Subject: Solar robot for school science clubs

Hello,

We supply science clubs and need a small solar-powered three-wheel robot for lessons on power and motion. Pupils put it down on a sunny, dry playground, watch it drive off, and see it stop when someone shades it. We expect to sell 1,000 a year, delivered assembled.

Our worksheets are written around a supply of 2 V and 0.14 W in full sun, so please keep to that. Pupils measure the voltage with meter probes while it drives, so the solar supply's contacts must be within reach. There must also be a way to stop it in full sun.

In full sun on level ground it should do at least 0.4 m/s. Pupils set it by hand to run straight or in a curve, and it must keep that setting. Its tightest circle has to fit in a chalk ring 600 mm across, either way round, and it must not tip over there. Loose grit up to 2.5 mm high should pass underneath.

Each robot is stored in a tray pocket 135 mm long, 70 mm wide and 80 mm high. They do get knocked off tables onto feet, so keep the mass under 55 g. A teacher should be able to change the motor with a small screwdriver and a soldering iron.

We can pay 8 euros each, and that has to include any tooling, written off in the first year.

The maker is a general model and light-engineering shop. It has lathes, mills, saws, a laser, printers, small presses, sheet folding, a die cutter and a bench moulding machine. Toolmakers, foundries, moulders, plastics stockists and model-parts wholesalers deliver to it.

Could you send us a proposal?

Regards,
Purchasing, school science supplies

---

**What 0.14 W can push**

The supply is 2 V and 70 mA, and the robot must stop in shade, so I store nothing: panel, switch and motor form one loop. A size 030 motor with a fine winding takes 60 mA and gives 0.15 mN m at 4,000 rpm. That is 0.00015 × 419 = 0.063 W at the shaft.

I aim at 48 g, or 0.47 N, with about 68 percent (0.32 N) on the rear wheels. The hardest steady case is the tightest circle. I want one solid rear axle, because a differential costs money and friction, so the rear tyres scrub. With a 52 mm track and a 215 mm turning radius, the scrub is 0.32 × 0.8 × 26/215 = 0.031 N. Rolling adds about 0.03 × 0.47 = 0.014 N, so I need about 0.045 N.

One gear stage of 9:40 would pull 0.15 × 4.44 × 0.92 / 16.75 = 0.037 N, too little for the curve. Even the panel's short-circuit current would raise that only to 0.049 N. Two stages, 9:36 and 12:40, give 13.3 to 1. At 85 percent efficiency the axle gets 1.7 mN m, which is 0.10 N at the tyres. The axle turns at 300 rpm, and on 33.5 mm wheels that is 0.53 m/s.

Driving the single front wheel would let the rear wheels turn freely, with no scrub. But that wheel carries only 0.15 N, so it grips with about 0.12 N, barely more than the motor's pull, and the motor, gears and leads would have to swing with the steering. The rear pair grips with 0.26 N. I drive the rear.

**A body that needs no mould**

At 8 euros with tooling written off over 1,000 robots, a mould costing a few thousand euros would take a few euros from each. Aluminium folded at the same 0.8 mm gauge needs no mould, but my PVC pieces weigh about 11 g, and in aluminium they would weigh about 21 g. The robot would reach 58 g, over the limit. I choose stock PVC cable duct, 24 x 16 mm. It comes with a snap cover, so the body needs no screws to close it.

The channel goes on top and the cover becomes the floor. Motor and fork hang on the floor and come away with it, while the two shafts and their gears stay in the channel. Both rear shafts run directly in 2.1 mm holes in the walls. At 0.15 N a side on 2 x 0.8 mm the pressure is 0.1 MPa, so bushes would earn nothing. The 40-tooth gear has a tip radius of 10.5 mm and clears the roof by 0.4 mm. Acetal spacers place each gear between the channel's lips, with 0.4 mm of end play.

Wheels, O-ring tyres, collars and gears are catalogue parts, and those that sit on the cross shafts are bored for 2 mm. The shafts are therefore plain ground stainless rod, with no turned diameters.

**The motor does not fit inside**

Crosswise, from shaft end to solder tags, the motor measures 28.7 mm, and the lips are 20.4 mm apart. Lengthwise it would need a right-angle drive. So it lies crosswise under the floor, one flat against it, and the gears reach it through a slot. The 52 mm track keeps the right wheel 3.8 mm clear of the motor's tags.

A PVC strap with a pad of foam tape holds it up there. The strap is now the lowest point, 3.2 mm off the ground, or 2.9 mm with the motor slid fully back. Wheels 2 mm smaller would take 1 mm from that and fail the grit limit.

Bent and snapped PVC will not place a module 0.5 mesh by itself. The motor's two screws therefore stand in floor slots that allow 1.2 mm each way. This changes the first centre distance of 11.35 mm from 0.45 closer to 0.55 wider. Square nuts sit 0.1 mm from the floor's right leg, which keeps them from turning. An angle in front of the motor slides with it and is cemented once the mesh is right. A flap bent out of the floor could not slide. A notch 4.1 mm wide in the floor drops over the countershaft's 4 mm spacers, so the floor cannot creep and spoil the setting.

**Holding a curve**

The fork is another length of duct. Its web runs on as a 22 mm wide tongue, folded down 25 degrees and clamped under the floor by one M2 screw, a wide washer, a disc spring and a lock nut. The spring gives 60 N. With a mean radius of 2.5 mm, friction near 0.27 and two faces, that holds about 80 mN m. Full side grip on the front tyre, 0.12 N at 25 mm, asks for 3 mN m.

The tongue's round corners meet a stop at 22 degrees. The motor angle's foot could serve and save a piece, but setting the mesh would then move the lock: set for 30 degrees, it would reach 38 at the slots' end. There the turning radius is 118 mm and the robot tips below 0.7 m/s, while it may run at 0.72. So the stop is a PVC plate of its own, 22 x 6 mm, cemented under the floor. With the motor slid fully forward, the angle's foot still ends 0.7 mm short of it.

**The panel in reach of probes**

Taped flat on the roof, the panel would need no bracket and would sit lower. But its solder pads are on its back, 10 mm either side of the middle, and would lie face down on a 24 mm roof. I put it on a bent PVC bracket, 31 degrees to the body and 15 to the ground. The pads then hang free beside the 14 mm strip, about 32 mm above the roof. Foam tape holds the panel.

Two leads, panel plus and minus, enter by a 3 mm hole in the roof. The plus lead goes to a slide switch glued into the tail. The two motor leads leave through a window on the right, with slack so the floor can come down.

**Making and assembling**

The duct pieces are sawn, then milled and drilled; a filler bar backs the thin walls of channel and fork. Inside corners keep the cutter's radius. Bracket, angle and strap are PVC strips cut on a steel-rule die, bent warm and drilled. The steering stop and the tapes are die-cut too, and the spacers are turned.

The bracket and switch are fitted to the channel first. Each gear is laid in with its spacers on a pin, which the shaft pushes out. Collars are set with a 0.3 mm feeler. The steering stop is cemented to the floor, placed by a jig with a pin in the pivot hole. Fork and motor are fitted to the floor, the leads are laid, and the floor snaps in. The motor is slid back until the teeth pinch a strip of paper, then tightened, and the angle is cemented. Wheels and panel follow.

**Check**

- Supply, 2 V and 0.14 W: met by the panel's rating. It stops in shade or at the switch.
- Speed, 0.4 m/s: met by calculation, 0.53 m/s at the motor's rated load.
- Keeps its curve: met by calculation. The friction is still to be tested.
- 600 mm ring: shown on geometry only. It sweeps about 490 mm at full lock. But the solid axle pulls it straight, which asks 0.32 × 0.8 × 26/80 = 0.083 N of the front tyre's 0.12 N, before any cornering force. How far the front tyre slips outwards is to be tested. If it leaves the ring, the front wheel needs more of the weight. That lowers the tipping speed, which must then be worked out again.
- No tipping: met by calculation. The centre of mass is 27 mm up and at least 10.7 mm inside the tipping line on left lock. With a turning radius of 215 mm, the robot tips at no less than √(9.81 × 10.7/27 × 0.215) = 0.91 m/s. I estimate 0.72 m/s at most in full sun; that speed is still to be tested. A lock of 30 degrees would turn in 154 mm and tip at 0.77 m/s, which is too close.
- Grit, 2.5 mm: met, 2.9 mm at worst.
- Tray pocket: met. It is 120 mm long and 70 mm high, and 58 mm wide at any lock.
- Mass, 55 g: met at an estimated 48 g.
- Contacts in reach: met, the pads hang open beside the bracket. Probing them while it drives is to be tested.
- Motor change: met only if spare motors come with the pinion pressed on and a fresh tape pad. That spare isn't in the parts list yet and must be added. Peel off the floor, undo two screws and unsolder two tags.
- Dry playground: met. Nothing is sealed, so it must stay dry.
- 8 euros: not costed. Stock duct, catalogue running parts and the absence of moulds serve it, but parts, labour and tooling must be priced before we can agree to it.

The weak spot is the fork's neck. Its section modulus is 22 × 0.8² / 6 = 2.35 mm³. At 45 MPa and a 29 mm lever it yields at about 3.6 N on the front wheel. The robot's own weight puts 0.15 N there, but nobody may lean on it, and a fall from a table onto that wheel is likely to bend it, as 3.6 N is under 8 times the robot's weight. You say such falls happen, so this stays open: before release the neck must be made thicker or given a cemented rib, sized for the fall and then drop-tested.

design.py (build123d, millimetres) builds the pieces and their assembly, and ends with product, the parts list, where each made piece names the folder of its shop programs. Its other words: bodies: what moves as one, the first standing still; joins: how the copies of a body hold; joints: a tree, each at 0 in the pose drawn; holds_by: the pair that keeps a setting, or hand, or load; stops: copies that meet at the end of a range; couples: gears, screws, belts and cables; rolls: how it runs on the floor; cables: drawn only; order: each copy with the way it comes from, and how far; show: about six seconds of the product at work; along: threaded on before the wire is fixed; yearly: how many are made in a year; spec: the ratings, loads, sizes and flows of such a product; drives: what moves each axis. Part 1 of 2:

FILE: design.py
"""Solar tricycle robot: a body and a fork cut from PVC cable duct, a resin solar panel
one small motor and two spur stages to the rear axle.

Body frame: x forward from the tail, y to the robot's left, z up from the underside of the floor.
"""
import math

from build123d import *


def sin(degrees):
    return math.sin(math.radians(degrees))


def cos(degrees):
    return math.cos(math.radians(degrees))


def tan(degrees):
    return math.tan(math.radians(degrees))


# Cable duct 24 x 16: a deep channel with stepped lips, and a cover that snaps into it
DUCT_W, DUCT_H, WALL = 24, 16, 0.8
CORNER_R = 0.8
CHANNEL_DEPTH = DUCT_H - WALL
SHOULDER, STEP_IN, STEP_DOWN = 11.5, 1, 0.8
LIP_Y = DUCT_W / 2 - STEP_IN - WALL
COVER_W, SKIRT_H = 24.4, 4.3
LEG_Y, LEG_H, BARB = 8.5, 6.4, 0.5
CATCH_SLOPE = 25  # the barbs' holding face is so far off square, so that the floor can be peeled off

# Body
BODY_L, NOSE_SLANT = 76, 16
TAIL_SQUARE, TAIL_SLANT = 3.5, 20
COVER_FROM, COVER_TO = 3, 71.5
AXLE_X, SHAFT_Z = 16.5, 4.3
SHAFT_HOLE, SCREW_HOLE = 2.1, 2.2
WIRE_HOLE, WIRE_HOLE_X = 3, 39.5
AXLE_NOTCH_W, SHAFT_NOTCH_Z = 5, 2
KEY_NOTCH_W = 4.1  # fits the countershaft's spacers, so that the floor and the motor cannot slide along the body
CUT_R = 0.8  # the cutter leaves the inside corners of notches and of the fork's window round
SKIRT_CUT_Y, STUB_H = 11, 2.4  # ahead of the countershaft both skirts are cut down to a stub
WINDOW_FROM, WINDOW_TO, WINDOW_H = 34, 39.5, 2.5
WINDOW_Y = -6.8
SLOT_FROM, SLOT_TO, SLOT_RIGHT, SLOT_LEFT, SLOT_R = 5.5, 41.5, 0, 7, 1.6  # gear slot in the floor

# Stock model gears, 9:36 and 12:40, 13.3 to 1 in all. In full sun the robot runs 0.72 m/s at most, and would tip on full lock at 0.91.
# The tyres pull 0.10 N at the motor's rating; a turn on full lock takes 0.045 N.
MODULE, PRESSURE_ANGLE, BACKLASH = 0.5, 20, 0.1
PINION_TEETH = 9
WHEEL_TEETH, SECOND_TEETH, AXLE_TEETH = 36, 12, 40
PINION_SHIFT, ROOT_ROUND = 0.2, 0.3  # the two small gears are sold with long teeth, against undercut
FIRST_CENTRES = MODULE * ((PINION_TEETH + WHEEL_TEETH) / 2 + PINION_SHIFT)
SECOND_CENTRES = MODULE * ((SECOND_TEETH + AXLE_TEETH) / 2 + PINION_SHIFT)
GEAR_L, COMPOUND_W, AXLE_GEAR_W, GEAR_HUB_D = 5, 1.5, 2, 4  # all three gears are equally long
LOOSE_BORE = 2.05
COUNTER_X = AXLE_X + SECOND_CENTRES

# On each shaft a long spacer, the gear and a short spacer fill the room between the lips, with 0.4 of end play
SPACER_D, LONG_SPACER_L, SHORT_SPACER_L = 4, 11, 4
SPACER_GAP = (2 * LIP_Y - LONG_SPACER_L - GEAR_L - SHORT_SPACER_L) / 4
GEAR_Y = LONG_SPACER_L + 2 * SPACER_GAP - LIP_Y

# Shafts of plain ground rod 2 h7, and the stock parts that grip them
SHAFT_D, LEAD_IN = 2, 0.3
GEAR_PRESS, WHEEL_PRESS, COLLAR_PRESS = 0.03, 0.04, 0.1  # strains of 2 % at most in acetal and PP, 5 % in soft PE
COUNTERSHAFT_L, FRONT_AXLE_L = 35, 33
COLLAR_D, COLLAR_W, COLLAR_EDGE = 6, 2.2, 0.6
COLLAR_NOSE_D, COLLAR_L = 3.4, 3.2  # the nose is the thrust face
SIDE_PLAY = 0.3  # each side, set with a feeler

# Wheels; the tyres are O-rings of 25 x 3.55, drawn as they sit, stretched by 6 %
TYRE_BORE, CORD = 26.5, 3.5
WHEEL_R = TYRE_BORE / 2 + CORD
RIM_D, RIM_BORE, RIM_W = 28.2, 23, 4
WEB, RIB_W, RIB_H, RIBS = 2, 1.5, 3.4, 4
RIB_END_R, RIB_ROOT_R, WHEEL_EDGE = 0.7, 0.5, 0.4
HUB_D, WHEEL_HUB_L, DRAFT = 5, 5, 1.5
TRACK = 52
WHEEL_Y = (TRACK - RIM_W) / 2
REAR_AXLE_L = 2 * (WHEEL_Y + WHEEL_HUB_L)  # the wheels go on until the axle's ends are flush

# Motor, size 030, flat against the floor
MOTOR_D, MOTOR_FLATS, MOTOR_EDGE = 15.5, 12, 1.5
CAN_L, CAP_L, CAN_WALL = 16.6, 2, 0.5
MOTOR_SHAFT_D, MOTOR_SHAFT_L = 1.5, 7.5
BOSS_D, BOSS_L = 5, 1.2
FACE_HOLE, FACE_HOLE_PITCH = 1.4, 8
LUG_W, LUG_L, CRIMP_W = 3.6, 1.6, 1.2
TERMINAL_X, TERMINAL_L = 5, 2.6
PLUG_L, BRUSH_ROOM_D = 2, 7
MAGNET_BORE, MAGNET_L, MAGNET_W, MAGNET_Z = 10.6, 9, 8, -2.5
ROTOR_D, STACK_L, STACK_Z, POLES = 10, 7, -3.5, 3
POLE_W, COIL_FROM, COIL_TO, COIL_T = 1.4, 2.2, 3.8, 1.1
COMMUTATOR_D, COMMUTATOR_L, COMMUTATOR_Z = 2.6, 3.6, -13
MOTOR_Z, MOTOR_Y = -MOTOR_FLATS / 2, 1
MOTOR_X = COUNTER_X + math.sqrt(FIRST_CENTRES**2 - (SHAFT_Z - MOTOR_Z) ** 2)
PINION_Y = MOTOR_Y + MOTOR_SHAFT_L - GEAR_L  # flush with the end of the shaft

# Fork: a length of the duct's channel, whose web runs on as a tongue to the pivot screw
PIVOT_X, STEER_RANGE = 66, 22
FOLD_X, FORK_FOLD, FOLD_R = 70, 25, WALL
FORK_L, FORK_SHOULDER, FORK_SLANT = 35, 0.5, 15
FRONT_AXLE_X, FRONT_AXLE_Z = 29.5, -5.5
FORK_WINDOW_W, FORK_WINDOW_X = 8.5, 6
PRONG_TAPER_L, PRONG_TAPER_W = 6, 3.5
CHEEK_KNEE_X, CHEEK_HEEL_X = 5, 12
TONGUE_W, TONGUE_TAIL, TONGUE_SWEEP, TONGUE_CORNER_R = 22, 4, 20, 1
TONGUE_CORNER_X = -TONGUE_CORNER_R * tan((90 - TONGUE_SWEEP) / 2)
# At full lock a round corner of the tongue, abreast of the pivot, meets the steering stop, a plate of its own, so that setting the mesh leaves the lock alone
STOP_GAP = (TONGUE_W / 2 - TONGUE_CORNER_R) * sin(STEER_RANGE) + TONGUE_CORNER_R
STEER_STOP_X, STEER_STOP_L, STEER_STOP_W = PIVOT_X - STOP_GAP, 6, TONGUE_W

# Motor holder: an angle ahead of the motor, and a strap round it that two screws draw up to the floor.
# Both slide with the motor in two slots of the floor: that sets the first mesh from 0.45 closer to 0.55 wider, with the body shut.
MESH_ADJUST = 1.2  # each way
HOLDER_RIGHT, HOLDER_LEFT = -10, 1
SQUARE_NUT_W, SQUARE_NUT_H = 4, 1.2  # DIN 562 M2
HOLDER_Y = SQUARE_NUT_W / 2 + 0.1 - LEG_Y  # the floor's right leg keeps both nuts from turning
HOLDER_SCREWS_X = FRONT_SCREW_X, REAR_SCREW_X = MOTOR_X + 15.5, MOTOR_X - 11.5
MOTOR_TAPE_L, MOTOR_TAPE_SEAT = 7, 0.7  # foam tape holds the motor along its shaft, and its squeeze keeps the motor on the floor
STOP_H = 7  # the angle is a strip of its own instead of a flap bent out of the floor
STOP_FRONT = FRONT_SCREW_X + 3.5  # slid fully forward, the foot stays 0.7 clear of the steering stop
STOP_RUN = [STOP_FRONT - MOTOR_X - MOTOR_D / 2 - FOLD_R - WALL, (90, FOLD_R), STOP_H - FOLD_R - WALL]
STRAP_FRONT, STRAP_LEG_X = FRONT_SCREW_X + 3.5, MOTOR_X + MOTOR_D / 2 + WALL + 0.3
STRAP_TOP_R, STRAP_BOTTOM_R = 3, 5
STRAP_REAR_R, STRAP_REAR_FOOT = 4, 5.5
STRAP_REAR_LEFT = 2 * HOLDER_Y - HOLDER_RIGHT  # behind the motor the strap is narrower
STRAP_STEP_X = MOTOR_X - MOTOR_TAPE_L / 2
STRAP_DEPTH = MOTOR_FLATS + MOTOR_TAPE_SEAT
STRAP_RUN = [
    STRAP_FRONT - STRAP_LEG_X - STRAP_TOP_R - WALL, (90, STRAP_TOP_R),
    STRAP_DEPTH - 2 * WALL - STRAP_TOP_R - STRAP_BOTTOM_R, (-90, STRAP_BOTTOM_R),
    STRAP_LEG_X - STRAP_BOTTOM_R - (MOTOR_X - MOTOR_D / 2) - STRAP_REAR_R, (-90, STRAP_REAR_R),
    STRAP_DEPTH - STRAP_REAR_R - FOLD_R - WALL, (90, FOLD_R),
    STRAP_REAR_FOOT,
]

# Panel bracket and tape
BRACKET_W, BRACKET_X, BRACKET_FOOT = 14, 44.5, 28.5
BRACKET_RISE, BRACKET_RAMP, BRACKET_KNEE_R = 5.5, 42, 2.5
BRACKET_SCREW_X = 58
PANEL_TILT = 31
BRACKET_RUN = [BRACKET_FOOT, (90, WALL), BRACKET_RISE, (90 - PANEL_TILT, BRACKET_KNEE_R), BRACKET_RAMP]
TAPE_L, TAPE_W, TAPE_T, TAPE_R = 27, 12, 1, 1
TAPE_FROM = 14  # so much of the ramp stays free, and springs with the knee when the panel is pressed down

# Solar panel, four cells in series under resin
PANEL_L, PANEL_W, BOARD_T = 68, 33, 1.2
RESIN_T, RESIN_EDGE = 1.9, 4
PANEL_OVERHANG = 16.5
CELLS, CELL_L, CELL_W, CELL_T, CELL_PITCH = 4, 42, 5.6, 0.2, 6.2
FINGER_W, FINGER_T, FINGER_PITCH = 0.25, 0.05, CELL_PITCH / 2
PAD_D, PAD_T, PAD_X, PAD_Y = 4, 0.5, -24, 10  # solder pads

# Slide switch at the tail, in the corner of the roof and the right wall
SWITCH_W, SWITCH_H, SWITCH_L = 8.6, 4.4, 4.7
LEVER_W, LEVER_L, SWITCH_TRAVEL = 2, 3, 2
SWITCH_PIN_L, SWITCH_PIN_PITCH, SWITCH_TAB_PITCH = 2.5, 2, 8.2
SWITCH_Y = SWITCH_W / 2 + WALL - DUCT_W / 2

# M2 screws with a thin flat head, nuts ISO 4032 and ISO 10511, a wide washer DIN 9021 and a disc spring
SCREW_D, SCREW_L, HEAD_D, HEAD_H = 2, 6, 4, 0.8
NUT_AF, NUT_H, LOCK_NUT_H = 4, 1.6, 2.2
WASHER_D, WASHER_T = 7, 0.5
DISC_D, DISC_BORE, DISC_T, DISC_FREE = 4.75, 2.36, 0.25, 0.38
DISC_SEAT = 0.32  # the lock nut draws it down so far: 60 N, for about 80 mN m of steering friction
WIRE_D = 1

ON_BASE = (Align.CENTER, Align.CENTER, Align.MIN)
UNDER_TOP = (Align.CENTER, Align.CENTER, Align.MAX)


# ---------------------------------------------------------------- outlines
def rounded(corners):
    """A face from corners (x, y) or (x, y, radius)."""
    with BuildSketch(mode=Mode.PRIVATE) as shape:
        points = [c[:2] for c in corners]
        area = sum(a[0] * b[1] - a[1] * b[0] for a, b in zip(points, points[1:] + points[:1]))
        Polygon(*(points if area > 0 else points[::-1]), align=None)
        for corner in corners:
            if len(corner) == 3:
                fillet(shape.vertices().sort_by_distance((*corner[:2], 0))[0], corner[2])
    return shape.sketch


def both_sides(half):
    """The corners of a symmetric section from those of its left half."""
    return half + [(-c[0], *c[1:]) for c in reversed(half)]


def left_and_right(half):
    """The same for an outline that is symmetric about x."""
    return half + [(c[0], -c[1], *c[2:]) for c in reversed(half)]


def walk(start, heading, run):
    """Stations (point, heading) along a strip of straights and (angle, inside radius) bends; its thickness lies to the left."""
    stations = [(Vector(*start), heading)]
    for step in run:
        point, way = stations[-1]
        if isinstance(step, tuple):
            angle, radius = step
            arm = Vector(-sin(way), cos(way)) * (radius + WALL if angle > 0 else -radius)
            stations.append((point + arm - arm.rotate(Axis.Z, angle), way + angle))
        else:
            stations.append((point + Vector(cos(way), sin(way)) * step, way))
    return stations


def bent_strip(start, heading, run):
    """The side view of such a strip."""
    stations = walk(start, heading, run)
    far = [(p + Vector(-sin(way), cos(way)) * WALL, way) for p, way in stations]
    with BuildSketch(mode=Mode.PRIVATE) as side:
        with BuildLine():
            for face in (stations, far):
                for (a, way), (b, _), step in zip(face, face[1:], run):
                    if isinstance(step, tuple):
                        TangentArc(a, b, tangent=(cos(way), sin(way)))
                    else:
                        Line(a, b)
            Line(stations[0][0], far[0][0])
            Line(stations[-1][0], far[-1][0])
        make_face()
    return side.sketch


def fold_length(angle, radius):
    return math.radians(abs(angle)) * (radius + WALL / 2)


def gear_outline(teeth, shift=0.0):
    """Involute teeth; the first one points along x."""
    pitch_r = MODULE * teeth / 2
    base_r = pitch_r * cos(PRESSURE_ANGLE)
    tip_r, root_r = pitch_r + MODULE * (1 + shift), pitch_r - MODULE * (1.25 - shift)
    thickness = MODULE * (math.pi / 2 + 2 * shift * tan(PRESSURE_ANGLE)) - BACKLASH / 2

    def involute(r):
        angle = math.acos(min(base_r / r, 1))
        return math.tan(angle) - angle

    def spot(r, tooth, side):
        angle = 2 * math.pi * tooth / teeth + side * (thickness / 2 / pitch_r + involute(pitch_r) - involute(r))
        return (r * math.cos(angle), r * math.sin(angle))

    round_r = root_r + ROOT_ROUND * MODULE
    foot_r = max(base_r, round_r)
    with BuildSketch(mode=Mode.PRIVATE) as outline:
        with BuildLine():
            for k in range(teeth):
                for side in (-1, 1):
                    ThreePointArc(*(spot(r, k, side) for r in (foot_r, (foot_r + tip_r) / 2, tip_r)))
                    if round_r < foot_r:
                        Line(spot(round_r, k, side), spot(foot_r, k, side))
                Line(spot(tip_r, k, -1), spot(tip_r, k, 1))
                ThreePointArc(spot(round_r, k, 1), spot(root_r, k + 0.5, 0), spot(round_r, k + 1, -1))
        make_face()
    return outline.sketch


def bore_outline(d, length):
    """Half section of a bore with a lead-in at both ends."""
    r = d / 2
    return rounded([(0, 0), (r + LEAD_IN, 0), (r, LEAD_IN), (r, length - LEAD_IN), (r + LEAD_IN, length), (0, length)])


# Sections of the duct, as (y, z): the channel hangs from z = 0, the cover stands on it
CATCH_Z = DUCT_H - SHOULDER - STEP_DOWN + WALL / 2  # the ledge that the cover's barbs hold on to
CATCH_TIP_Z = CATCH_Z + BARB * tan(CATCH_SLOPE)
CHANNEL_SECTION = both_sides([
    (DUCT_W / 2, 0, CORNER_R), (DUCT_W / 2, -SHOULDER), (LIP_Y + WALL, -SHOULDER - STEP_DOWN), (LIP_Y + WALL, -CHANNEL_DEPTH),
    (LIP_Y, -CHANNEL_DEPTH), (LIP_Y, CATCH_Z - DUCT_H), (LIP_Y + BARB, CATCH_TIP_Z - DUCT_H),
    (DUCT_W / 2 - WALL, CATCH_Z - DUCT_H + STEP_DOWN), (DUCT_W / 2 - WALL, -WALL),
])
COVER_SECTION = both_sides([
    (COVER_W / 2, 0, CORNER_R / 2), (COVER_W / 2, SKIRT_H), (DUCT_W / 2, SKIRT_H), (COVER_W / 2 - WALL, SKIRT_H - STEP_DOWN / 2 - 0.1),
    (COVER_W / 2 - WALL, WALL), (LEG_Y + WALL, WALL), (LIP_Y, CATCH_Z), (LIP_Y + BARB, CATCH_TIP_Z),
    (LIP_Y + BARB, CATCH_Z + WALL), (LIP_Y - BARB / 2, LEG_H), (LIP_Y - WALL, LEG_H), (LIP_Y - WALL, CATCH_Z), (LEG_Y, WALL),
])

# Side outline of the body, as (x, z) from the top of the tail
NOSE_FOOT = BODY_L - CHANNEL_DEPTH * tan(NOSE_SLANT)
TAIL_FOOT = (CHANNEL_DEPTH - TAIL_SQUARE) * tan(TAIL_SLANT)
BODY_SIDE = [(0, 0), (BODY_L, 0), (NOSE_FOOT, -CHANNEL_DEPTH), (TAIL_FOOT, -CHANNEL_DEPTH), (0, -TAIL_SQUARE)]
LIP_NOTCH = [(WINDOW_TO, -DUCT_H - 1), (WINDOW_TO, WINDOW_H - DUCT_H, CUT_R), (WINDOW_FROM, WINDOW_H - DUCT_H, CUT_R), (WINDOW_FROM, -DUCT_H - 1)]

# Openings in the floor, as (x, y): the gear slot, and the way out for the leads on the right
GEAR_SLOT = [(SLOT_TO, SLOT_RIGHT, SLOT_R), (SLOT_TO, SLOT_LEFT, SLOT_R), (SLOT_FROM, SLOT_LEFT, SLOT_R), (SLOT_FROM, SLOT_RIGHT, SLOT_R)]
LEAD_WINDOW = [(WINDOW_TO, -COVER_W / 2 - 2), (WINDOW_TO, WINDOW_Y, SLOT_R), (WINDOW_FROM, WINDOW_Y, SLOT_R), (WINDOW_FROM, -COVER_W / 2 - 2)]
SKIRT_CUT = [(COUNTER_X, SKIRT_CUT_Y), (WINDOW_TO, SKIRT_CUT_Y, CUT_R), (WINDOW_TO, COVER_W / 2 + 2)]

# The fork, from the end of its fold on top of the web: the cheeks' edges as (x, z), the window as (x, y)
CHEEK_REAR = [(FORK_SHOULDER, 0), (CHEEK_KNEE_X, -SHOULDER), (CHEEK_HEEL_X, -CHANNEL_DEPTH)]
CHEEK_FRONT = [(FORK_L, 0), (FORK_L - CHANNEL_DEPTH * tan(FORK_SLANT), -CHANNEL_DEPTH)]
PRONG_EDGE = [(FORK_L, FORK_WINDOW_W / 2 + PRONG_TAPER_W), (FORK_L - PRONG_TAPER_L, FORK_WINDOW_W / 2), (FORK_WINDOW_X, FORK_WINDOW_W / 2, CUT_R)]
# The left half of the tongue, as (x, y) from the pivot
TONGUE_EDGE = [
    (-TONGUE_TAIL, TONGUE_W / 2 - (TONGUE_TAIL + TONGUE_CORNER_X) / tan(TONGUE_SWEEP)),
    (TONGUE_CORNER_X, TONGUE_W / 2, TONGUE_CORNER_R), (FOLD_X - PIVOT_X, TONGUE_W / 2),
]
FLAT_PIVOT_X = PIVOT_X - FOLD_X - fold_length(FORK_FOLD, FOLD_R)
FORK_NECK = Pos(FOLD_X - PIVOT_X, 0, -FOLD_R - WALL) * Rot(0, FORK_FOLD, 0) * Pos(0, 0, FOLD_R + WALL)


# ---------------------------------------------------------------- pieces cut from the duct
def make_body_channel():
    with BuildPart() as channel:
        with BuildSketch(Plane.YZ):
            add(rounded(CHANNEL_SECTION))
        extrude(amount=BODY_L)
        with BuildSketch(Plane.XZ):
            add(rounded(BODY_SIDE))
            with Locations((AXLE_X, SHAFT_Z - DUCT_H), (COUNTER_X, SHAFT_Z - DUCT_H)):
                Circle(SHAFT_HOLE / 2, mode=Mode.SUBTRACT)
            add(rounded(LIP_NOTCH), mode=Mode.SUBTRACT)
        extrude(amount=DUCT_W, both=True, mode=Mode.INTERSECT)
        with Locations((WIRE_HOLE_X, 0)):
            Hole(WIRE_HOLE / 2, WALL)
        with Locations((BRACKET_SCREW_X, 0)):
            Hole(SCREW_HOLE / 2, WALL)
    return channel.part


def make_floor_cover():
    """The duct's cover is the floor."""
    with BuildPart() as cover:
        with BuildSketch(Plane.YZ.offset(COVER_FROM)):
            add(rounded(COVER_SECTION))
        extrude(amount=COVER_TO - COVER_FROM)
        with BuildSketch(Plane.XY.offset(SHAFT_NOTCH_Z)):
            with Locations((AXLE_X, 0)):
                Rectangle(AXLE_NOTCH_W, 2 * COVER_W)
            with Locations((COUNTER_X, 0)):
                Rectangle(KEY_NOTCH_W, 2 * COVER_W)
        extrude(amount=LEG_H, mode=Mode.SUBTRACT)
        with BuildSketch(Plane.XY.offset(STUB_H)):
            add(rounded([*SKIRT_CUT, (COUNTER_X, COVER_W)]))
            mirror(about=Plane.XZ)
        extrude(amount=LEG_H, mode=Mode.SUBTRACT)
        with BuildSketch():
            add(rounded(GEAR_SLOT))
            add(rounded(LEAD_WINDOW))
            with Locations((PIVOT_X, 0)):
                Circle(SCREW_HOLE / 2)
            with Locations(*((x, HOLDER_Y) for x in HOLDER_SCREWS_X)):
                SlotCenterToCenter(2 * MESH_ADJUST, SCREW_HOLE)
        extrude(amount=LEG_H, mode=Mode.SUBTRACT)
        with Locations((WINDOW_FROM, SLOT_LEFT, 0)):  # notch over the pinion
            Box(WINDOW_TO - WINDOW_FROM, COVER_W, WINDOW_H, align=Align.MIN, mode=Mode.SUBTRACT)
    return cover.part


def make_fork(bent=True):
    """Origin on top of the web, at the end of the fold. Before it is bent, the tongue lies in line with the web."""
    with BuildPart() as tongue:
        with BuildSketch():
            add(rounded(left_and_right(TONGUE_EDGE)))
            Circle(SCREW_HOLE / 2, mode=Mode.SUBTRACT)
        extrude(amount=-WALL)
        with BuildSketch(Plane.XZ):
            add(bent_strip((FOLD_X - PIVOT_X, -WALL), 0, [(-FORK_FOLD, FOLD_R) if bent else fold_length(FORK_FOLD, FOLD_R)]))
        extrude(amount=TONGUE_W / 2, both=True)
    with BuildPart() as fork:
        with BuildSketch(Plane.YZ):
            add(rounded(CHANNEL_SECTION))
        extrude(amount=FORK_L)
        with BuildSketch(Plane.XZ):
            add(rounded(CHEEK_REAR + CHEEK_FRONT[::-1]))
            with Locations((FRONT_AXLE_X, FRONT_AXLE_Z)):
                Circle(SHAFT_HOLE / 2, mode=Mode.SUBTRACT)
        extrude(amount=DUCT_W, both=True, mode=Mode.INTERSECT)
        with BuildSketch():
            add(rounded(left_and_right(PRONG_EDGE)))
        extrude(amount=-WALL, mode=Mode.SUBTRACT)
        Box(2 * FORK_SHOULDER, TONGUE_W, WALL, align=(Align.MIN, Align.CENTER, Align.MAX))
        with Locations(FORK_NECK.inverse() if bent else Pos(FLAT_PIVOT_X, 0, 0)):
            add(tongue.part)
    return fork.part


# ---------------------------------------------------------------- pieces of PVC strip and tape
def make_panel_bracket():
    with BuildPart() as bracket:
        with BuildSketch(Plane.XZ):
            add(bent_strip((0, 0), 0, BRACKET_RUN))
        extrude(amount=BRACKET_W / 2, both=True)
        with Locations((BRACKET_SCREW_X - BRACKET_X, 0, WALL)):
            Hole(SCREW_HOLE / 2, WALL)
    return bracket.part


def make_steering_stop():
    """The plate under the floor that the tongue's corners meet. Origin on top of its front edge, on the robot's middle."""
    with BuildPart() as stop:
        Box(STEER_STOP_L, STEER_STOP_W, WALL, align=(Align.MAX, Align.CENTER, Align.MAX))
    return stop.part


def make_motor_stop():
    """The angle that places the motor lengthwise. Origin at the front edge of its foot, on the robot's middle."""
    with BuildPart() as stop:
        with BuildSketch(Plane.XZ.offset(-HOLDER_LEFT)):
            add(bent_strip((0, 0), 180, STOP_RUN))
        extrude(amount=HOLDER_LEFT - HOLDER_RIGHT, dir=(0, -1, 0))
        with Locations((FRONT_SCREW_X - STOP_FRONT, HOLDER_Y, 0)):
            Hole(SCREW_HOLE / 2, WALL)
    return stop.part


def make_motor_strap():
    """Origin on top of the front foot's front edge, on the robot's middle."""
    with BuildPart() as strap:
        with BuildSketch(Plane.XZ.offset(-HOLDER_LEFT)):
            add(bent_strip((0, 0), 180, STRAP_RUN))
        extrude(amount=HOLDER_LEFT - HOLDER_RIGHT, dir=(0, -1, 0))
        with Locations((STRAP_STEP_X - STRAP_FRONT, STRAP_REAR_LEFT, 0)):
            Box(2 * MOTOR_D, DUCT_W, 2 * MOTOR_D, align=(Align.MAX, Align.MIN, Align.CENTER), mode=Mode.SUBTRACT)
        with Locations((FRONT_SCREW_X - STRAP_FRONT, HOLDER_Y, 0), (REAR_SCREW_X - STRAP_FRONT, HOLDER_Y, WALL)):
            Hole(SCREW_HOLE / 2, WALL)
    return strap.part


def make_motor_tape():
    with BuildPart() as tape:
        with BuildSketch():
            RectangleRounded(MOTOR_TAPE_L, HOLDER_LEFT - HOLDER_RIGHT, TAPE_R)
        extrude(amount=TAPE_T)
    return tape.part


def make_panel_tape():
    with BuildPart() as tape:
        with BuildSketch():
            RectangleRounded(TAPE_L, TAPE_W, TAPE_R)
        extrude(amount=TAPE_T)
    return tape.part


# ---------------------------------------------------------------- bought model parts for 2 mm shafts
def make_wheel():
    """The plain face lies on z = 0, the ribs look up."""
    lean = RIM_W * tan(DRAFT)
    with BuildPart() as wheel:
        with BuildSketch(Plane.XZ):
            add(rounded([
                (0, 0), (RIM_D / 2, 0), (RIM_D / 2, RIM_W), (RIM_BORE / 2, RIM_W, WHEEL_EDGE), (RIM_BORE / 2 - lean, WEB),
                (HUB_D / 2 + lean, WEB), (HUB_D / 2, WHEEL_HUB_L, WHEEL_EDGE), (0, WHEEL_HUB_L),
            ]))
            with Locations(((TYRE_BORE + CORD) / 2, RIM_W / 2)):
                Circle(CORD / 2, mode=Mode.SUBTRACT)
        revolve(axis=Axis.Z)
        with BuildSketch(Plane.XY.offset(WEB)):
            with PolarLocations((RIM_BORE + HUB_D) / 4, RIBS, start_angle=180 / RIBS):
                Rectangle((RIM_BORE - HUB_D) / 2 + 1, RIB_W)
        extrude(amount=RIB_H - WEB, taper=DRAFT)
        rib_ends = wheel.edges(Select.LAST).filter_by_position(Axis.Z, WEB + 0.1, RIB_H - 0.1)
        fillet(rib_ends, RIB_END_R)
        pocket_floors = wheel.faces().filter_by(Plane.XY).filter_by_position(Axis.Z, WEB - 0.1, WEB + 0.1)
        fillet(pocket_floors.edges(), RIB_ROOT_R)
        with BuildSketch(Plane.XZ):
            add(bore_outline(SHAFT_D - WHEEL_PRESS, WHEEL_HUB_L))
        revolve(axis=Axis.Z, mode=Mode.SUBTRACT)
    return wheel.part


def make_collar():
    with BuildPart() as collar:
        with BuildSketch(Plane.XZ):
            add(rounded([
                (0, 0), (COLLAR_D / 2, 0), (COLLAR_D / 2 - COLLAR_W * tan(DRAFT), COLLAR_W, COLLAR_EDGE),
                (COLLAR_NOSE_D / 2 + 0.2, COLLAR_W), (COLLAR_NOSE_D / 2, COLLAR_L), (0, COLLAR_L),
            ]))
            add(bore_outline(SHAFT_D - COLLAR_PRESS, COLLAR_L), mode=Mode.SUBTRACT)
        revolve(axis=Axis.Z)
    return collar.part


def make_motor_pinion():
    with BuildPart() as pinion:
        with BuildSketch():
            add(gear_outline(PINION_TEETH, PINION_SHIFT))
        extrude(amount=GEAR_L)
        with BuildSketch(Plane.XZ):
            add(bore_outline(MOTOR_SHAFT_D - GEAR_PRESS, GEAR_L))
        revolve(axis=Axis.Z, mode=Mode.SUBTRACT)
    return pinion.part


def make_compound_gear():
    with BuildPart() as gear:
        with BuildSketch():
            add(gear_outline(WHEEL_TEETH))
        extrude(amount=COMPOUND_W)
        with BuildSketch(Plane.XY.offset(COMPOUND_W)):
            add(gear_outline(SECOND_TEETH, PINION_SHIFT))
        extrude(amount=GEAR_L - COMPOUND_W)
        with BuildSketch(Plane.XZ):
            add(bore_outline(LOOSE_BORE, GEAR_L))
        revolve(axis=Axis.Z, mode=Mode.SUBTRACT)
    return gear.part


def make_axle_gear():
    with BuildPart() as gear:
        with BuildSketch():
            add(gear_outline(AXLE_TEETH))
        extrude(amount=AXLE_GEAR_W)
        with BuildSketch(Plane.XY.offset(AXLE_GEAR_W)):
            Circle(GEAR_HUB_D / 2)
        extrude(amount=GEAR_L - AXLE_GEAR_W, taper=DRAFT)
        fillet(gear.edges(Select.LAST).filter_by(GeomType.CIRCLE).sort_by(Axis.Z)[0], 0.5)
        with BuildSketch(Plane.XZ):
            add(bore_outline(SHAFT_D - GEAR_PRESS, GEAR_L))
        revolve(axis=Axis.Z, mode=Mode.SUBTRACT)
    return gear.part


# ---------------------------------------------------------------- shafts and spacers
def make_shaft(length):
    with BuildPart() as shaft:
        Cylinder(SHAFT_D / 2, length)
        chamfer(shaft.edges().filter_by(GeomType.CIRCLE), LEAD_IN)
    return shaft.part


def make_rear_axle():
    return make_shaft(REAR_AXLE_L)


def make_countershaft():
    return make_shaft(COUNTERSHAFT_L)


def make_front_axle():
    return make_shaft(FRONT_AXLE_L)


def make_spacer(length):
    with BuildPart() as spacer:
        Cylinder(SPACER_D / 2, length, align=ON_BASE)
        Hole(SHAFT_HOLE / 2)
    return spacer.part


def make_long_spacer():
    return make_spacer(LONG_SPACER_L)


def make_short_spacer():
    return make_spacer(SHORT_SPACER_L)


# ---------------------------------------------------------------- the bought motor: front face on z = 0, shaft along +z
def motor_section(inset=0.0):
    with BuildSketch(mode=Mode.PRIVATE) as section:
        Circle(MOTOR_D / 2 - inset)
        Rectangle(MOTOR_D, MOTOR_FLATS - 2 * inset, mode=Mode.INTERSECT)
        fillet([v for v in section.vertices() if abs(v.Y) > 1], MOTOR_EDGE - inset)
    return section.sketch


def motor_lugs():
    """The cap's lugs stand in notches of the can, with a crimped tab between each pair."""
    with BuildSketch(mode=Mode.PRIVATE) as lugs:
        Rectangle(2 * MOTOR_D, LUG_W)
        Rectangle(2 * MOTOR_D, CRIMP_W, mode=Mode.SUBTRACT)
    return lugs.sketch


def make_motor_can():
    with BuildPart() as can:
        with BuildSketch():
            add(motor_section())
        extrude(amount=-CAN_L)
        fillet(can.edges().group_by(Axis.Z)[-1], CAN_WALL)
        Cylinder(BOSS_D / 2, BOSS_L, align=ON_BASE)
        with BuildSketch(Plane.XY.offset(-CAN_WALL)):
            add(motor_section(CAN_WALL))
        extrude(amount=-CAN_L, mode=Mode.SUBTRACT)
        with BuildSketch(Plane.XY.offset(-CAN_L)):
            add(motor_lugs())
        extrude(amount=LUG_L, mode=Mode.SUBTRACT)
        with Locations((0, 0, BOSS_L)):
            Hole((BOSS_D - 2 * CAN_WALL) / 2, BOSS_L + CAN_WALL)
        with GridLocations(0, FACE_HOLE_PITCH, 1, 2):
            Hole(FACE_HOLE / 2, CAN_WALL)
    return can.part


def make_motor_bush():
    with BuildPart() as bush:
        with BuildSketch(Plane.XY.offset(-CAN_WALL)):
            Circle(BOSS_D / 2 - CAN_WALL)
            Circle(MOTOR_SHAFT_D / 2 + 0.02, mode=Mode.SUBTRACT)
        extrude(amount=BOSS_L + CAN_WALL)
    return bush.part


def make_motor_magnet():
    with BuildPart() as magnet:
        with BuildSketch(Plane.XY.offset(MAGNET_Z)):
            add(motor_section(CAN_WALL))
            Circle(MAGNET_BORE / 2, mode=Mode.SUBTRACT)
            Rectangle(MOTOR_D, MAGNET_W, align=(Align.MIN, Align.CENTER), mode=Mode.INTERSECT)
        extrude(amount=-MAGNET_L)
    return magnet.part


def make_motor_terminal():
    """A solder tag, and the brush leaf that it carries to the commutator."""
    back, leaf = -CAN_L - CAP_L, 0.2
    with BuildPart() as terminal:
        with Locations((TERMINAL_X, 0, back - TERMINAL_L)):
            Box(2 * leaf, 1.4, TERMINAL_L + CAP_L + PLUG_L, align=ON_BASE)
        with Locations((TERMINAL_X, 0, back - TERMINAL_L + 1)):
            Sphere(0.9)
        with BuildSketch(Plane.XY.offset(-CAN_L + PLUG_L)):
            r = COMMUTATOR_D / 2 + 0.02
            add(rounded([(TERMINAL_X + leaf, -0.7), (TERMINAL_X + leaf, r + leaf), (-1, r + leaf), (-1, r), (TERMINAL_X - leaf, r), (TERMINAL_X - leaf, -0.7)]))
        extrude(amount=0.8)
    return terminal.part


def make_motor_cap():
    back = -CAN_L - CAP_L
    with BuildPart() as cap:
        with BuildSketch(Plane.XY.offset(back)):
            add(motor_section())
        extrude(amount=CAP_L)
        fillet(cap.edges().group_by(Axis.Z)[0], 0.3)
        with BuildSketch(Plane.XY.offset(-CAN_L)):
            add(motor_lugs())
            Circle(MOTOR_D / 2, mode=Mode.INTERSECT)
        extrude(amount=LUG_L)
        with BuildSketch(Plane.XY.offset(-CAN_L)):
            add(motor_section(CAN_WALL))
        extrude(amount=PLUG_L)
        with Locations((0, 0, back)):
            Cylinder(BOSS_D / 2, BOSS_L, align=UNDER_TOP)
        with Locations((0, 0, -CAN_L + PLUG_L)):  # brush room and rear bearing
            Hole(BRUSH_ROOM_D / 2, PLUG_L + 0.2)
            Hole(MOTOR_SHAFT_D / 2 + 0.02, PLUG_L + CAP_L + 0.2)
        with Locations((0, 0, back)), GridLocations(2 * TERMINAL_X, 0, 2, 1):
            Box(0.4, 1.4, CAP_L + PLUG_L, align=ON_BASE, mode=Mode.SUBTRACT)
    return cap.part


def make_motor_rotor():  # shaft, three-pole stack and commutator
    with BuildPart() as rotor:
        with Locations((0, 0, MOTOR_SHAFT_L)):
            Cylinder(MOTOR_SHAFT_D / 2, MOTOR_SHAFT_L + CAN_L + CAP_L, align=UNDER_TOP)
        chamfer(rotor.edges().filter_by(GeomType.CIRCLE), 0.2)
        with BuildSketch(Plane.XY.offset(STACK_Z)):
            Circle(ROTOR_D / 2)
            Circle(ROTOR_D / 2 - 0.5, mode=Mode.SUBTRACT)
            with PolarLocations(ROTOR_D / 2, POLES, start_angle=180 / POLES):
                Rectangle(3, POLE_W, mode=Mode.SUBTRACT)
            with PolarLocations(ROTOR_D / 4 - 0.1, POLES):
                Rectangle(ROTOR_D / 2 - 0.2, POLE_W)
            Circle(MOTOR_SHAFT_D)
        extrude(amount=-STACK_L)
        with Locations((0, 0, COMMUTATOR_Z)):
            Cylinder(COMMUTATOR_D / 2, COMMUTATOR_L, align=UNDER_TOP)
        with Locations((0, 0, -CAN_WALL - 0.1)):  # thrust sleeve
            Cylinder(COMMUTATOR_D / 2, -STACK_Z - CAN_WALL - 0.1, align=UNDER_TOP)
    return rotor.part


def make_motor_coil():
    with BuildPart() as coil:
        with BuildSketch(Plane.YZ.offset(COIL_FROM)):
            with Locations((0, STACK_Z - STACK_L / 2)):
                RectangleRounded(POLE_W + 2 * COIL_T, STACK_L + 2 * COIL_T, COIL_T)
                Rectangle(POLE_W, STACK_L, mode=Mode.SUBTRACT)
        extrude(amount=COIL_TO - COIL_FROM)
    return coil.part


# ---------------------------------------------------------------- the bought panel: its back on z = 0
def make_panel_board():
    with BuildPart() as board:
        with BuildSketch():
            RectangleRounded(PANEL_L, PANEL_W, 0.5)
        extrude(amount=BOARD_T)
    return board.part


def make_panel_pad():
    with BuildPart() as pad:
        Cone(PAD_D / 2 - PAD_T, PAD_D / 2, PAD_T, align=UNDER_TOP)
    return pad.part


def make_panel_cell():
    with BuildPart() as cell:
        Box(CELL_L, CELL_W, CELL_T, align=ON_BASE)
    return cell.part


def make_cell_finger():
    with BuildPart() as finger:
        Box(CELL_L - 1, FINGER_W, FINGER_T, align=ON_BASE)
    return finger.part


# The cells lie flush with the crown of the resin, without the clear skin over them
CELL_PLACES = [Pos(0, (k - (CELLS - 1) / 2) * CELL_PITCH, BOARD_T + RESIN_T - CELL_T) for k in range(CELLS)]
FINGER_PLACES = [cell * Pos(0, side * FINGER_PITCH / 2, CELL_T) for cell in CELL_PLACES for side in (-1, 1)]


def make_panel_resin():
    with BuildPart() as resin:
        for angle in range(15, 91, 15):
            inset = RESIN_EDGE * (cos(15) - cos(angle)) / cos(15)
            with BuildSketch(Plane.XY.offset(BOARD_T + RESIN_T * (sin(angle) - sin(15)) / (1 - sin(15)))):
                RectangleRounded(PANEL_L - 2 * inset, PANEL_W - 2 * inset, 0.5 + inset / 2)
        loft()
        with Locations(*CELL_PLACES):
            Box(CELL_L, CELL_W, 2 * CELL_T, align=ON_BASE, mode=Mode.SUBTRACT)
    return resin.part


# ---------------------------------------------------------------- the bought switch: its face on x = 0, its top on z = 0
SLIDER_W, SLIDER_T = 2 * LEVER_W, 1.5


def make_switch_case():
    with BuildPart() as case:
        Box(SWITCH_L, SWITCH_W, SWITCH_H, align=(Align.MIN, Align.CENTER, Align.MAX))
        with Locations((0, 0, -SWITCH_H / 2)):
            Box(2 * WALL, LEVER_W + SWITCH_TRAVEL, LEVER_W + 0.1, mode=Mode.SUBTRACT)
        with Locations((WALL / 2 + SLIDER_T / 2, 0, -SWITCH_H / 2)):
            Box(SLIDER_T + 0.1, SLIDER_W + SWITCH_TRAVEL, SWITCH_H - 1.3, mode=Mode.SUBTRACT)
        with Locations((SWITCH_L + SWITCH_PIN_L / 2, 0, -SWITCH_H / 2)):
            with GridLocations(0, SWITCH_PIN_PITCH, 1, 3):
                Box(SWITCH_PIN_L, 0.4, 0.8)
            with GridLocations(0, SWITCH_TAB_PITCH, 1, 2):
                Box(SWITCH_PIN_L, SWITCH_W - SWITCH_TAB_PITCH, 1.2)
    return case.part


def make_switch_lever():
    with BuildPart() as lever:
        with Locations((WALL / 2, 0, 0)):
            Box(SLIDER_T, SLIDER_W, SWITCH_H - 1.4, align=(Align.MIN, Align.CENTER, Align.CENTER))
            Box(LEVER_L + WALL / 2, LEVER_W, LEVER_W, align=(Align.MAX, Align.CENTER, Align.CENTER))
    return lever.part


# ---------------------------------------------------------------- standard parts
def make_screw():
    with BuildPart() as screw:
        with BuildSketch(Plane.XZ):
            add(rounded([(0, -SCREW_L), (SCREW_D / 2 - 0.25, -SCREW_L), (SCREW_D / 2, 0.25 - SCREW_L), (SCREW_D / 2, 0), (HEAD_D / 2, 0), (HEAD_D / 2, HEAD_H, HEAD_H / 2), (0, HEAD_H)]))
        revolve(axis=Axis.Z)
        with BuildSketch(Plane.XY.offset(HEAD_H)):
            Rectangle(2.1, 0.5)
            Rectangle(0.5, 2.1)
        extrude(amount=-0.7, taper=10, mode=Mode.SUBTRACT)
    return screw.part


def make_nut(height=NUT_H):
    with BuildPart() as nut:
        with BuildSketch():
            RegularPolygon(NUT_AF / 2, 6, major_radius=False)
        extrude(amount=NUT_H)
        with BuildSketch(Plane.XZ):
            add(rounded([(0, 0), (NUT_AF / 2, 0), (NUT_AF * 0.6, 0.3), (NUT_AF * 0.6, NUT_H - 0.3), (NUT_AF / 2, NUT_H), (0, NUT_H)]))
        revolve(axis=Axis.Z, mode=Mode.INTERSECT)
        Cylinder(NUT_AF / 2 - 0.1, height, align=ON_BASE)
        Hole(SCREW_D / 2)
    return nut.part


def make_lock_nut():
    return make_nut(LOCK_NUT_H)


def make_square_nut():
    with BuildPart() as nut:
        Box(SQUARE_NUT_W, SQUARE_NUT_W, SQUARE_NUT_H, align=ON_BASE)
        Hole(SCREW_D / 2)
    return nut.part


def make_washer():
    with BuildPart() as washer:
        Cylinder(WASHER_D / 2, WASHER_T, align=ON_BASE)
        Hole(SCREW_HOLE / 2)
    return washer.part


def make_disc_spring():
    with BuildPart() as spring:
        with BuildSketch(Plane.XZ):
            add(rounded([(DISC_D / 2, 0), (DISC_D / 2, DISC_T), (DISC_BORE / 2, DISC_SEAT), (DISC_BORE / 2, DISC_SEAT - DISC_T)]))
        revolve(axis=Axis.Z)
    return spring.part


def make_tyre():
    with BuildPart() as tyre:
        Torus((TYRE_BORE + CORD) / 2, CORD / 2)
    return tyre.part


# ---------------------------------------------------------------- places
# The body stands nose up on three equal wheels, and heads along -y
FORK_IN_BODY = Pos(PIVOT_X, 0, 0) * FORK_NECK
FRONT_HUB = (FORK_IN_BODY * Pos(FRONT_AXLE_X, 0, FRONT_AXLE_Z)).position
PITCH = math.degrees(math.atan2(SHAFT_Z - FRONT_HUB.Z, FRONT_HUB.X - AXLE_X))
BODY = Rot(0, 0, -90) * Pos(0, 0, WHEEL_R) * Rot(0, -PITCH, 0) * Pos(-AXLE_X, 0, -SHAFT_Z)
REAR, COUNTER, FRONT, MOTOR = (AXLE_X, SHAFT_Z), (COUNTER_X, SHAFT_Z), (FRONT_HUB.X, FRONT_HUB.Z), (MOTOR_X, MOTOR_Z)
LEFT, RIGHT = 1, -1


def on_shaft(shaft, y, facing=LEFT, turn=0):
    """A place on a cross shaft, with z to the robot's left or right; turn lifts x from straight ahead."""
    return BODY * Pos(shaft[0], y, shaft[1]) * Rot(0, -turn, 0) * Rot(-90 * facing, 0, 0)


def meshed(shaft, teeth, turn, mate, mate_teeth):
    """The turn of the mating gear."""
    line = math.degrees(math.atan2(mate[1] - shaft[1], mate[0] - shaft[0]))
    return line + 180 + 180 / mate_teeth - (turn - line) * teeth / mate_teeth

COMPOUND_TURN = meshed(REAR, AXLE_TEETH, 0, COUNTER, SECOND_TEETH)
PINION_TURN = meshed(COUNTER, WHEEL_TEETH, COMPOUND_TURN, MOTOR, PINION_TEETH)
RIB_TURN = 20
MOTOR_AT, ROTOR_AT = on_shaft(MOTOR, MOTOR_Y), on_shaft(MOTOR, MOTOR_Y, turn=PINION_TURN)
RAMP_START, _ = walk((BRACKET_X, DUCT_H), 0, BRACKET_RUN)[-2]
RAMP_IN_BODY = Pos(RAMP_START.X, 0, RAMP_START.Y) * Rot(0, PANEL_TILT, 0)
PANEL_IN_BODY = RAMP_IN_BODY * Pos(PANEL_OVERHANG - PANEL_L / 2, 0, TAPE_T)
PANEL_AT = BODY * PANEL_IN_BODY
SWITCH_AT = BODY * Pos(0, SWITCH_Y, DUCT_H - WALL)
FLIP = Rot(180, 0, 0)
COLLAR_Y = DUCT_W / 2 + SIDE_PLAY + COLLAR_L

if __name__ == "__main__":
    wheel, tyre, collar = make_wheel(), make_tyre(), make_collar()
    long_spacer, short_spacer, screw, square_nut = make_long_spacer(), make_short_spacer(), make_screw(), make_square_nut()
    magnet, terminal, coil = make_motor_magnet(), make_motor_terminal(), make_motor_coil()
    cell, finger, pad = make_panel_cell(), make_cell_finger(), make_panel_pad()
    assembly = Compound(children=[
        BODY * Pos(0, 0, DUCT_H) * make_body_channel(),  # Body channel-1
        BODY * make_floor_cover(),  # Floor cover-1
        BODY * FORK_IN_BODY * make_fork(),  # Fork-1
        BODY * Pos(BRACKET_X, 0, DUCT_H) * make_panel_bracket(),  # Panel bracket-1
        BODY * Pos(STEER_STOP_X, 0, 0) * make_steering_stop(),  # Steering stop-1
        BODY * Pos(STOP_FRONT, 0, 0) * make_motor_stop(),  # Motor stop-1
        BODY * Pos(STRAP_FRONT, 0, -WALL) * make_motor_strap(),  # Motor strap-1
        BODY * Pos(MOTOR_X, (HOLDER_LEFT + HOLDER_RIGHT) / 2, -STRAP_DEPTH) * make_motor_tape(),  # Motor tape-1
        BODY * RAMP_IN_BODY * Pos(-TAPE_FROM - TAPE_L / 2, 0, 0) * make_panel_tape(),  # Panel tape-1
        on_shaft(REAR, 0) * make_rear_axle(),  # Rear axle-1
        on_shaft(COUNTER, 0) * make_countershaft(),  # Countershaft-1
        on_shaft(FRONT, 0) * make_front_axle(),  # Front axle-1
        *[on_shaft(shaft, GEAR_Y - SPACER_GAP, RIGHT) * long_spacer for shaft in (REAR, COUNTER)],  # Long spacer
        *[on_shaft(shaft, GEAR_Y + GEAR_L + SPACER_GAP, LEFT) * short_spacer for shaft in (REAR, COUNTER)],  # Short spacer
        on_shaft(REAR, GEAR_Y, LEFT) * make_axle_gear(),  # Axle gear-1
        on_shaft(COUNTER, GEAR_Y + GEAR_L, RIGHT, COMPOUND_TURN) * make_compound_gear(),  # Compound gear-1
        on_shaft(MOTOR, PINION_Y, LEFT, PINION_TURN) * make_motor_pinion(),  # Motor pinion-1
        *[on_shaft(REAR, side * WHEEL_Y, side, RIB_TURN) * wheel for side in (RIGHT, LEFT)],  # Wheel
        on_shaft(FRONT, -RIM_W / 2, LEFT, RIB_TURN) * wheel,  # Wheel-3
        *[on_shaft(REAR, side * TRACK / 2) * tyre for side in (RIGHT, LEFT)],  # Tyre
        on_shaft(FRONT, 0) * tyre,  # Tyre-3
        *[on_shaft(shaft, side * COLLAR_Y, -side) * collar for shaft in (REAR, COUNTER) for side in (RIGHT, LEFT)],  # Collar
        *[on_shaft(FRONT, side * COLLAR_Y, -side) * collar for side in (RIGHT, LEFT)],  # Collar
        MOTOR_AT * make_motor_can(),  # Motor can-1
        MOTOR_AT * make_motor_cap(),  # Motor cap-1
        MOTOR_AT * make_motor_bush(),  # Motor bush-1
        *[MOTOR_AT * Rot(0, 0, turn) * magnet for turn in (0, 180)],  # Motor magnet
        *[MOTOR_AT * Rot(0, 0, turn) * terminal for turn in (0, 180)],  # Motor terminal
        ROTOR_AT * make_motor_rotor(),  # Motor rotor-1
        *[ROTOR_AT * Rot(0, 0, k * 360 / POLES) * coil for k in range(POLES)],  # Motor coil
        PANEL_AT * make_panel_board(),  # Panel board-1
        PANEL_AT * make_panel_resin(),  # Panel resin-1
        *[PANEL_AT * place * cell for place in CELL_PLACES],  # Panel cell
        *[PANEL_AT * place * finger for place in FINGER_PLACES],  # Cell finger
        *[PANEL_AT * Pos(PAD_X, side * PAD_Y, 0) * pad for side in (RIGHT, LEFT)],  # Panel pad
        SWITCH_AT * make_switch_case(),  # Switch case-1
        SWITCH_AT * Pos(0, SWITCH_TRAVEL / 2, -SWITCH_H / 2) * make_switch_lever(),  # Switch lever-1
        BODY * Pos(PIVOT_X, 0, WALL) * screw,  # Screw-1
        BODY * Pos(FRONT_SCREW_X, HOLDER_Y, -2 * WALL) * FLIP * screw,  # Screw-2
        BODY * Pos(REAR_SCREW_X, HOLDER_Y, -WALL) * FLIP * screw,  # Screw-3
        BODY * Pos(BRACKET_SCREW_X, 0, DUCT_H - WALL) * FLIP * screw,  # Screw-4
        BODY * Pos(PIVOT_X, 0, -WALL) * FLIP * make_washer(),  # Washer-1
        BODY * Pos(PIVOT_X, 0, -WALL - WASHER_T) * FLIP * make_disc_spring(),  # Disc spring-1
        BODY * Pos(PIVOT_X, 0, -WALL - WASHER_T - DISC_SEAT) * FLIP * make_lock_nut(),  # Lock nut-1
        *[BODY * Pos(x, HOLDER_Y, WALL) * square_nut for x in HOLDER_SCREWS_X],  # Square nut
        BODY * Pos(BRACKET_SCREW_X, 0, DUCT_H + WALL) * make_nut(),  # Nut-1
    ])


# ---------------------------------------------------------------- product
def at(x, y, z):
    """A point of the body frame."""
    return list((BODY * Pos(x, y, z)).position)


def way(x, y, z):
    """A direction of the body frame."""
    return list((Vector(*at(x, y, z)) - Vector(*at(0, 0, 0))).normalized())


def lead(finish, points):
    """A lead through points of the body frame."""
    spots = [Vector(*p) for p in points]
    steps = [(b - a).normalized() for a, b in zip(spots, spots[1:])]
    ways = [steps[0], *(a + b for a, b in zip(steps, steps[1:])), steps[-1]]
    return {"d": WIRE_D, "finish": finish, "through": [["frame", at(*p), way(*w)] for p, w in zip(spots, ways)]}


def copies(name, count):
    return [f"{name}-{k + 1}" for k in range(count)]


UP, DOWN, TO_LEFT, TO_RIGHT, ASTERN = way(0, 0, 1), way(0, 0, -1), way(0, 1, 0), way(0, -1, 0), way(-1, 0, 0)
OFF_RAMP = way(sin(PANEL_TILT), 0, cos(PANEL_TILT))
PLUS_PAD, MINUS_PAD = (tuple((PANEL_IN_BODY * Pos(PAD_X, side * PAD_Y, -PAD_T)).position) for side in (RIGHT, LEFT))
TAG_Y = MOTOR_Y - CAN_L - CAP_L - TERMINAL_L + 1
PLUS_TAG, MINUS_TAG = ((MOTOR_X + side * TERMINAL_X, TAG_Y, MOTOR_Z + 0.7) for side in (1, -1))
COMMON_PIN, ON_PIN = ((SWITCH_L + SWITCH_PIN_L - 0.8, SWITCH_Y + y, DUCT_H - WALL - SWITCH_H / 2) for y in (0, -SWITCH_PIN_PITCH))

MOTOR_RPM, MOTOR_RATED, MOTOR_PEAK = 4000, 0.00015, 0.0002  # N m; the peak is at the panel's short-circuit current
REDUCTION, GEAR_EFFICIENCY = WHEEL_TEETH / PINION_TEETH * AXLE_TEETH / SECOND_TEETH, 0.85
MOTOR_NAME = "solar DC motor size 030, 2 V 60 mA 0.12 W, 4000 rpm at 0.15 mNm, starts at 0.5 V 25 mA, with varistor"
PANEL_NAME = "epoxy solar panel 68 x 33, 2 V 70 mA 0.14 W"
SWITCH_NAME = "slide switch SS12D07, 1P2T, 50 V 0.3 A"
MOTOR_FIXED = ["Motor can-1", "Motor cap-1", "Motor bush-1", *copies("Motor magnet", 2), *copies("Motor terminal", 2)]
MOTOR_TURNING = ["Motor rotor-1", *copies("Motor coil", POLES)]
PANEL_PARTS = ["Panel board-1", "Panel resin-1", *copies("Panel cell", CELLS), *copies("Cell finger", 2 * CELLS), *copies("Panel pad", 2)]
DUCT_WHITE = "#ecebdc plastic"

product = {
    "name": "PVCBOT 31A solar tricycle robot",
    "yearly": 1000,
    "pieces": {
        "Body channel": {"folder": "body_channel", "material": "PVC", "finish": DUCT_WHITE},
        "Floor cover": {"folder": "floor_cover", "material": "PVC", "finish": DUCT_WHITE},
        "Fork": {"folder": "fork", "material": "PVC", "finish": DUCT_WHITE},
        "Panel bracket": {"folder": "panel_bracket", "material": "PVC", "finish": DUCT_WHITE},
        "Steering stop": {"folder": "steering_stop", "material": "PVC", "finish": DUCT_WHITE},
        "Motor stop": {"folder": "motor_stop", "material": "PVC", "finish": DUCT_WHITE},
        "Motor strap": {"folder": "motor_strap", "material": "PVC", "finish": DUCT_WHITE},
        "Motor tape": {"folder": "motor_tape", "material": "foam", "finish": "white foam"},
        "Panel tape": {"folder": "panel_tape", "material": "foam", "finish": "white foam"},
        "Rear axle": {"folder": "rear_axle", "material": "stainless steel 303", "finish": "stainless steel"},
        "Countershaft": {"folder": "countershaft", "material": "stainless steel 303", "finish": "stainless steel"},
        "Front axle": {"folder": "front_axle", "material": "stainless steel 303", "finish": "stainless steel"},
        "Long spacer": {"folder": "long_spacer", "material": "acetal (POM)", "finish": "white plastic"},
        "Short spacer": {"folder": "short_spacer", "material": "acetal (POM)", "finish": "white plastic"},
        "Axle gear": {"bought": "model spur gear, module 0.5, 40 teeth, tight on a 2 mm shaft", "material": "acetal (POM)", "finish": "white plastic"},
        "Compound gear": {"bought": "model double gear, module 0.5, 36 and 12 teeth, loose on a 2 mm shaft", "material": "acetal (POM)", "finish": "white plastic"},
        "Motor pinion": {"bought": "model pinion, module 0.5, 9 teeth, tight on a 1.5 mm shaft", "material": "acetal (POM)", "finish": "white plastic"},
        "Wheel": {"bought": "model wheel for a ring tyre, rim 28, tight on a 2 mm shaft", "material": "PP", "finish": "#e4e6e4 plastic"},
        "Collar": {"bought": "model axle sleeve, tight on a 2 mm shaft", "material": "LDPE", "finish": "#ff8a0a plastic"},
        "Tyre": {"bought": "O-ring ISO 3601, bore 25, cord 3.55, NBR 70", "material": "rubber NBR", "finish": "black rubber"},
        "Motor can": {"bought": MOTOR_NAME, "material": "steel DC01", "finish": "zinc steel", "grams": 4.2},
        "Motor cap": {"bought": MOTOR_NAME, "material": "PA6", "finish": "black plastic", "grams": 0.7},
        "Motor bush": {"bought": MOTOR_NAME, "material": "sintered bronze", "finish": "bronze", "grams": 0.1},
        "Motor magnet": {"bought": MOTOR_NAME, "material": "ferrite", "finish": "dark grey plastic", "grams": 1},
        "Motor terminal": {"bought": MOTOR_NAME, "material": "phosphor bronze", "finish": "tin", "grams": 0.05},
        "Motor rotor": {"bought": MOTOR_NAME, "material": "electrical steel M400-50A", "finish": "steel", "grams": 2.7},
        "Motor coil": {"bought": MOTOR_NAME, "material": "copper", "finish": "copper", "grams": 0.4},
        "Panel board": {"bought": PANEL_NAME, "material": "FR4", "finish": "#0c0d0b plastic", "grams": 5},
        "Panel resin": {"bought": PANEL_NAME, "material": "epoxy", "finish": "#0b0c09 plastic", "grams": 4.2},
        "Panel cell": {"bought": PANEL_NAME, "material": "silicon", "finish": "#090b0e plastic", "grams": 0.1},
        "Cell finger": {"bought": PANEL_NAME, "material": "silver", "finish": "brass", "grams": 0.005},
        "Panel pad": {"bought": PANEL_NAME, "material": "copper", "finish": "tin", "grams": 0.03},
        "Switch case": {"bought": SWITCH_NAME, "material": "steel DC01", "finish": "nickel", "grams": 0.4},
        "Switch lever": {"bought": SWITCH_NAME, "material": "PA6", "finish": "black plastic", "grams": 0.05},
        "Screw": {"bought": "thin flat head screw M2x6, cross recess PH0", "material": "cold-heading steel C10C", "finish": "nickel",
                  "threads": [{"male": True, "d": SCREW_D, "pitch": 0.4, "from": [0, 0, 0], "to": [0, 0, -SCREW_L]}]},
        "Nut": {"bought": "ISO4032 M2", "finish": "nickel"},
        "Lock nut": {"bought": "ISO10511 M2", "finish": "nickel"},
        "Square nut": {"bought": "square nut DIN 562 M2", "material": "cold-heading steel C10C", "finish": "nickel",
                       "threads": [{"male": False, "d": SCREW_D, "pitch": 0.4, "from": [0, 0, 0], "to": [0, 0, SQUARE_NUT_H]}]},
        "Washer": {"bought": "wide washer DIN 9021 M2, 7 across", "material": "steel DC01", "finish": "nickel"},
        "Disc spring": {"bought": f"disc spring {DISC_D} x {DISC_BORE} x {DISC_T}, free height {DISC_FREE}, 60 N at {DISC_SEAT}",
                        "material": "stainless spring steel 301", "finish": "stainless steel"},
    },
    "bodies": {
        "frame": ["Body channel-1", "Floor cover-1"],
        "rear wheels": ["Rear axle-1", "Axle gear-1", "Wheel-1", "Wheel-2", "Tyre-1", "Tyre-2", "Collar-1", "Collar-2"],
        "countershaft": ["Countershaft-1", "Collar-3", "Collar-4"],
        "compound gear": ["Compound gear-1"],
        "rotor": [*MOTOR_TURNING, "Motor pinion-1"],
        "fork": ["Fork-1"],
        "front wheel": ["Front axle-1", "Wheel-3", "Tyre-3", "Collar-5", "Collar-6"],
        "switch lever": ["Switch lever-1"],
    },
    "joins": [
        ["Floor cover-1", "Body channel-1", "snap"],
        ["Steering stop-1", "Floor cover-1", "glue"],
        ["Motor stop-1", "Floor cover-1", "glue"],
        ["Switch case-1", "Body channel-1", "glue"],
        ["Motor tape-1", "Motor strap-1", "glue"],
        ["Motor can-1", "Motor tape-1", "glue"],
        ["Panel tape-1", "Panel bracket-1", "glue"],
        ["Panel board-1", "Panel tape-1", "glue"],
        # Within the bought panel the resin is poured over the cells, the fingers are fired onto them and the pads are the board's copper
        *[[copy, "Panel resin-1", "glue"] for copy in ("Panel board-1", *copies("Panel cell", CELLS))],
        *[[copy, f"Panel cell-{k // 2 + 1}", "glue"] for k, copy in enumerate(copies("Cell finger", 2 * CELLS))],
        *[[copy, "Panel board-1", "glue"] for copy in copies("Panel pad", 2)],
        ["Motor pinion-1", "Motor rotor-1", "press"],
        *[[copy, "Rear axle-1", "press"] for copy in ("Axle gear-1", "Wheel-1", "Wheel-2", "Collar-1", "Collar-2")],
        *[[copy, "Countershaft-1", "press"] for copy in ("Collar-3", "Collar-4")],
        *[[copy, "Front axle-1", "press"] for copy in ("Wheel-3", "Collar-5", "Collar-6")],
        *[[f"Tyre-{k}", f"Wheel-{k}", "press"] for k in (1, 2, 3)],
    ],
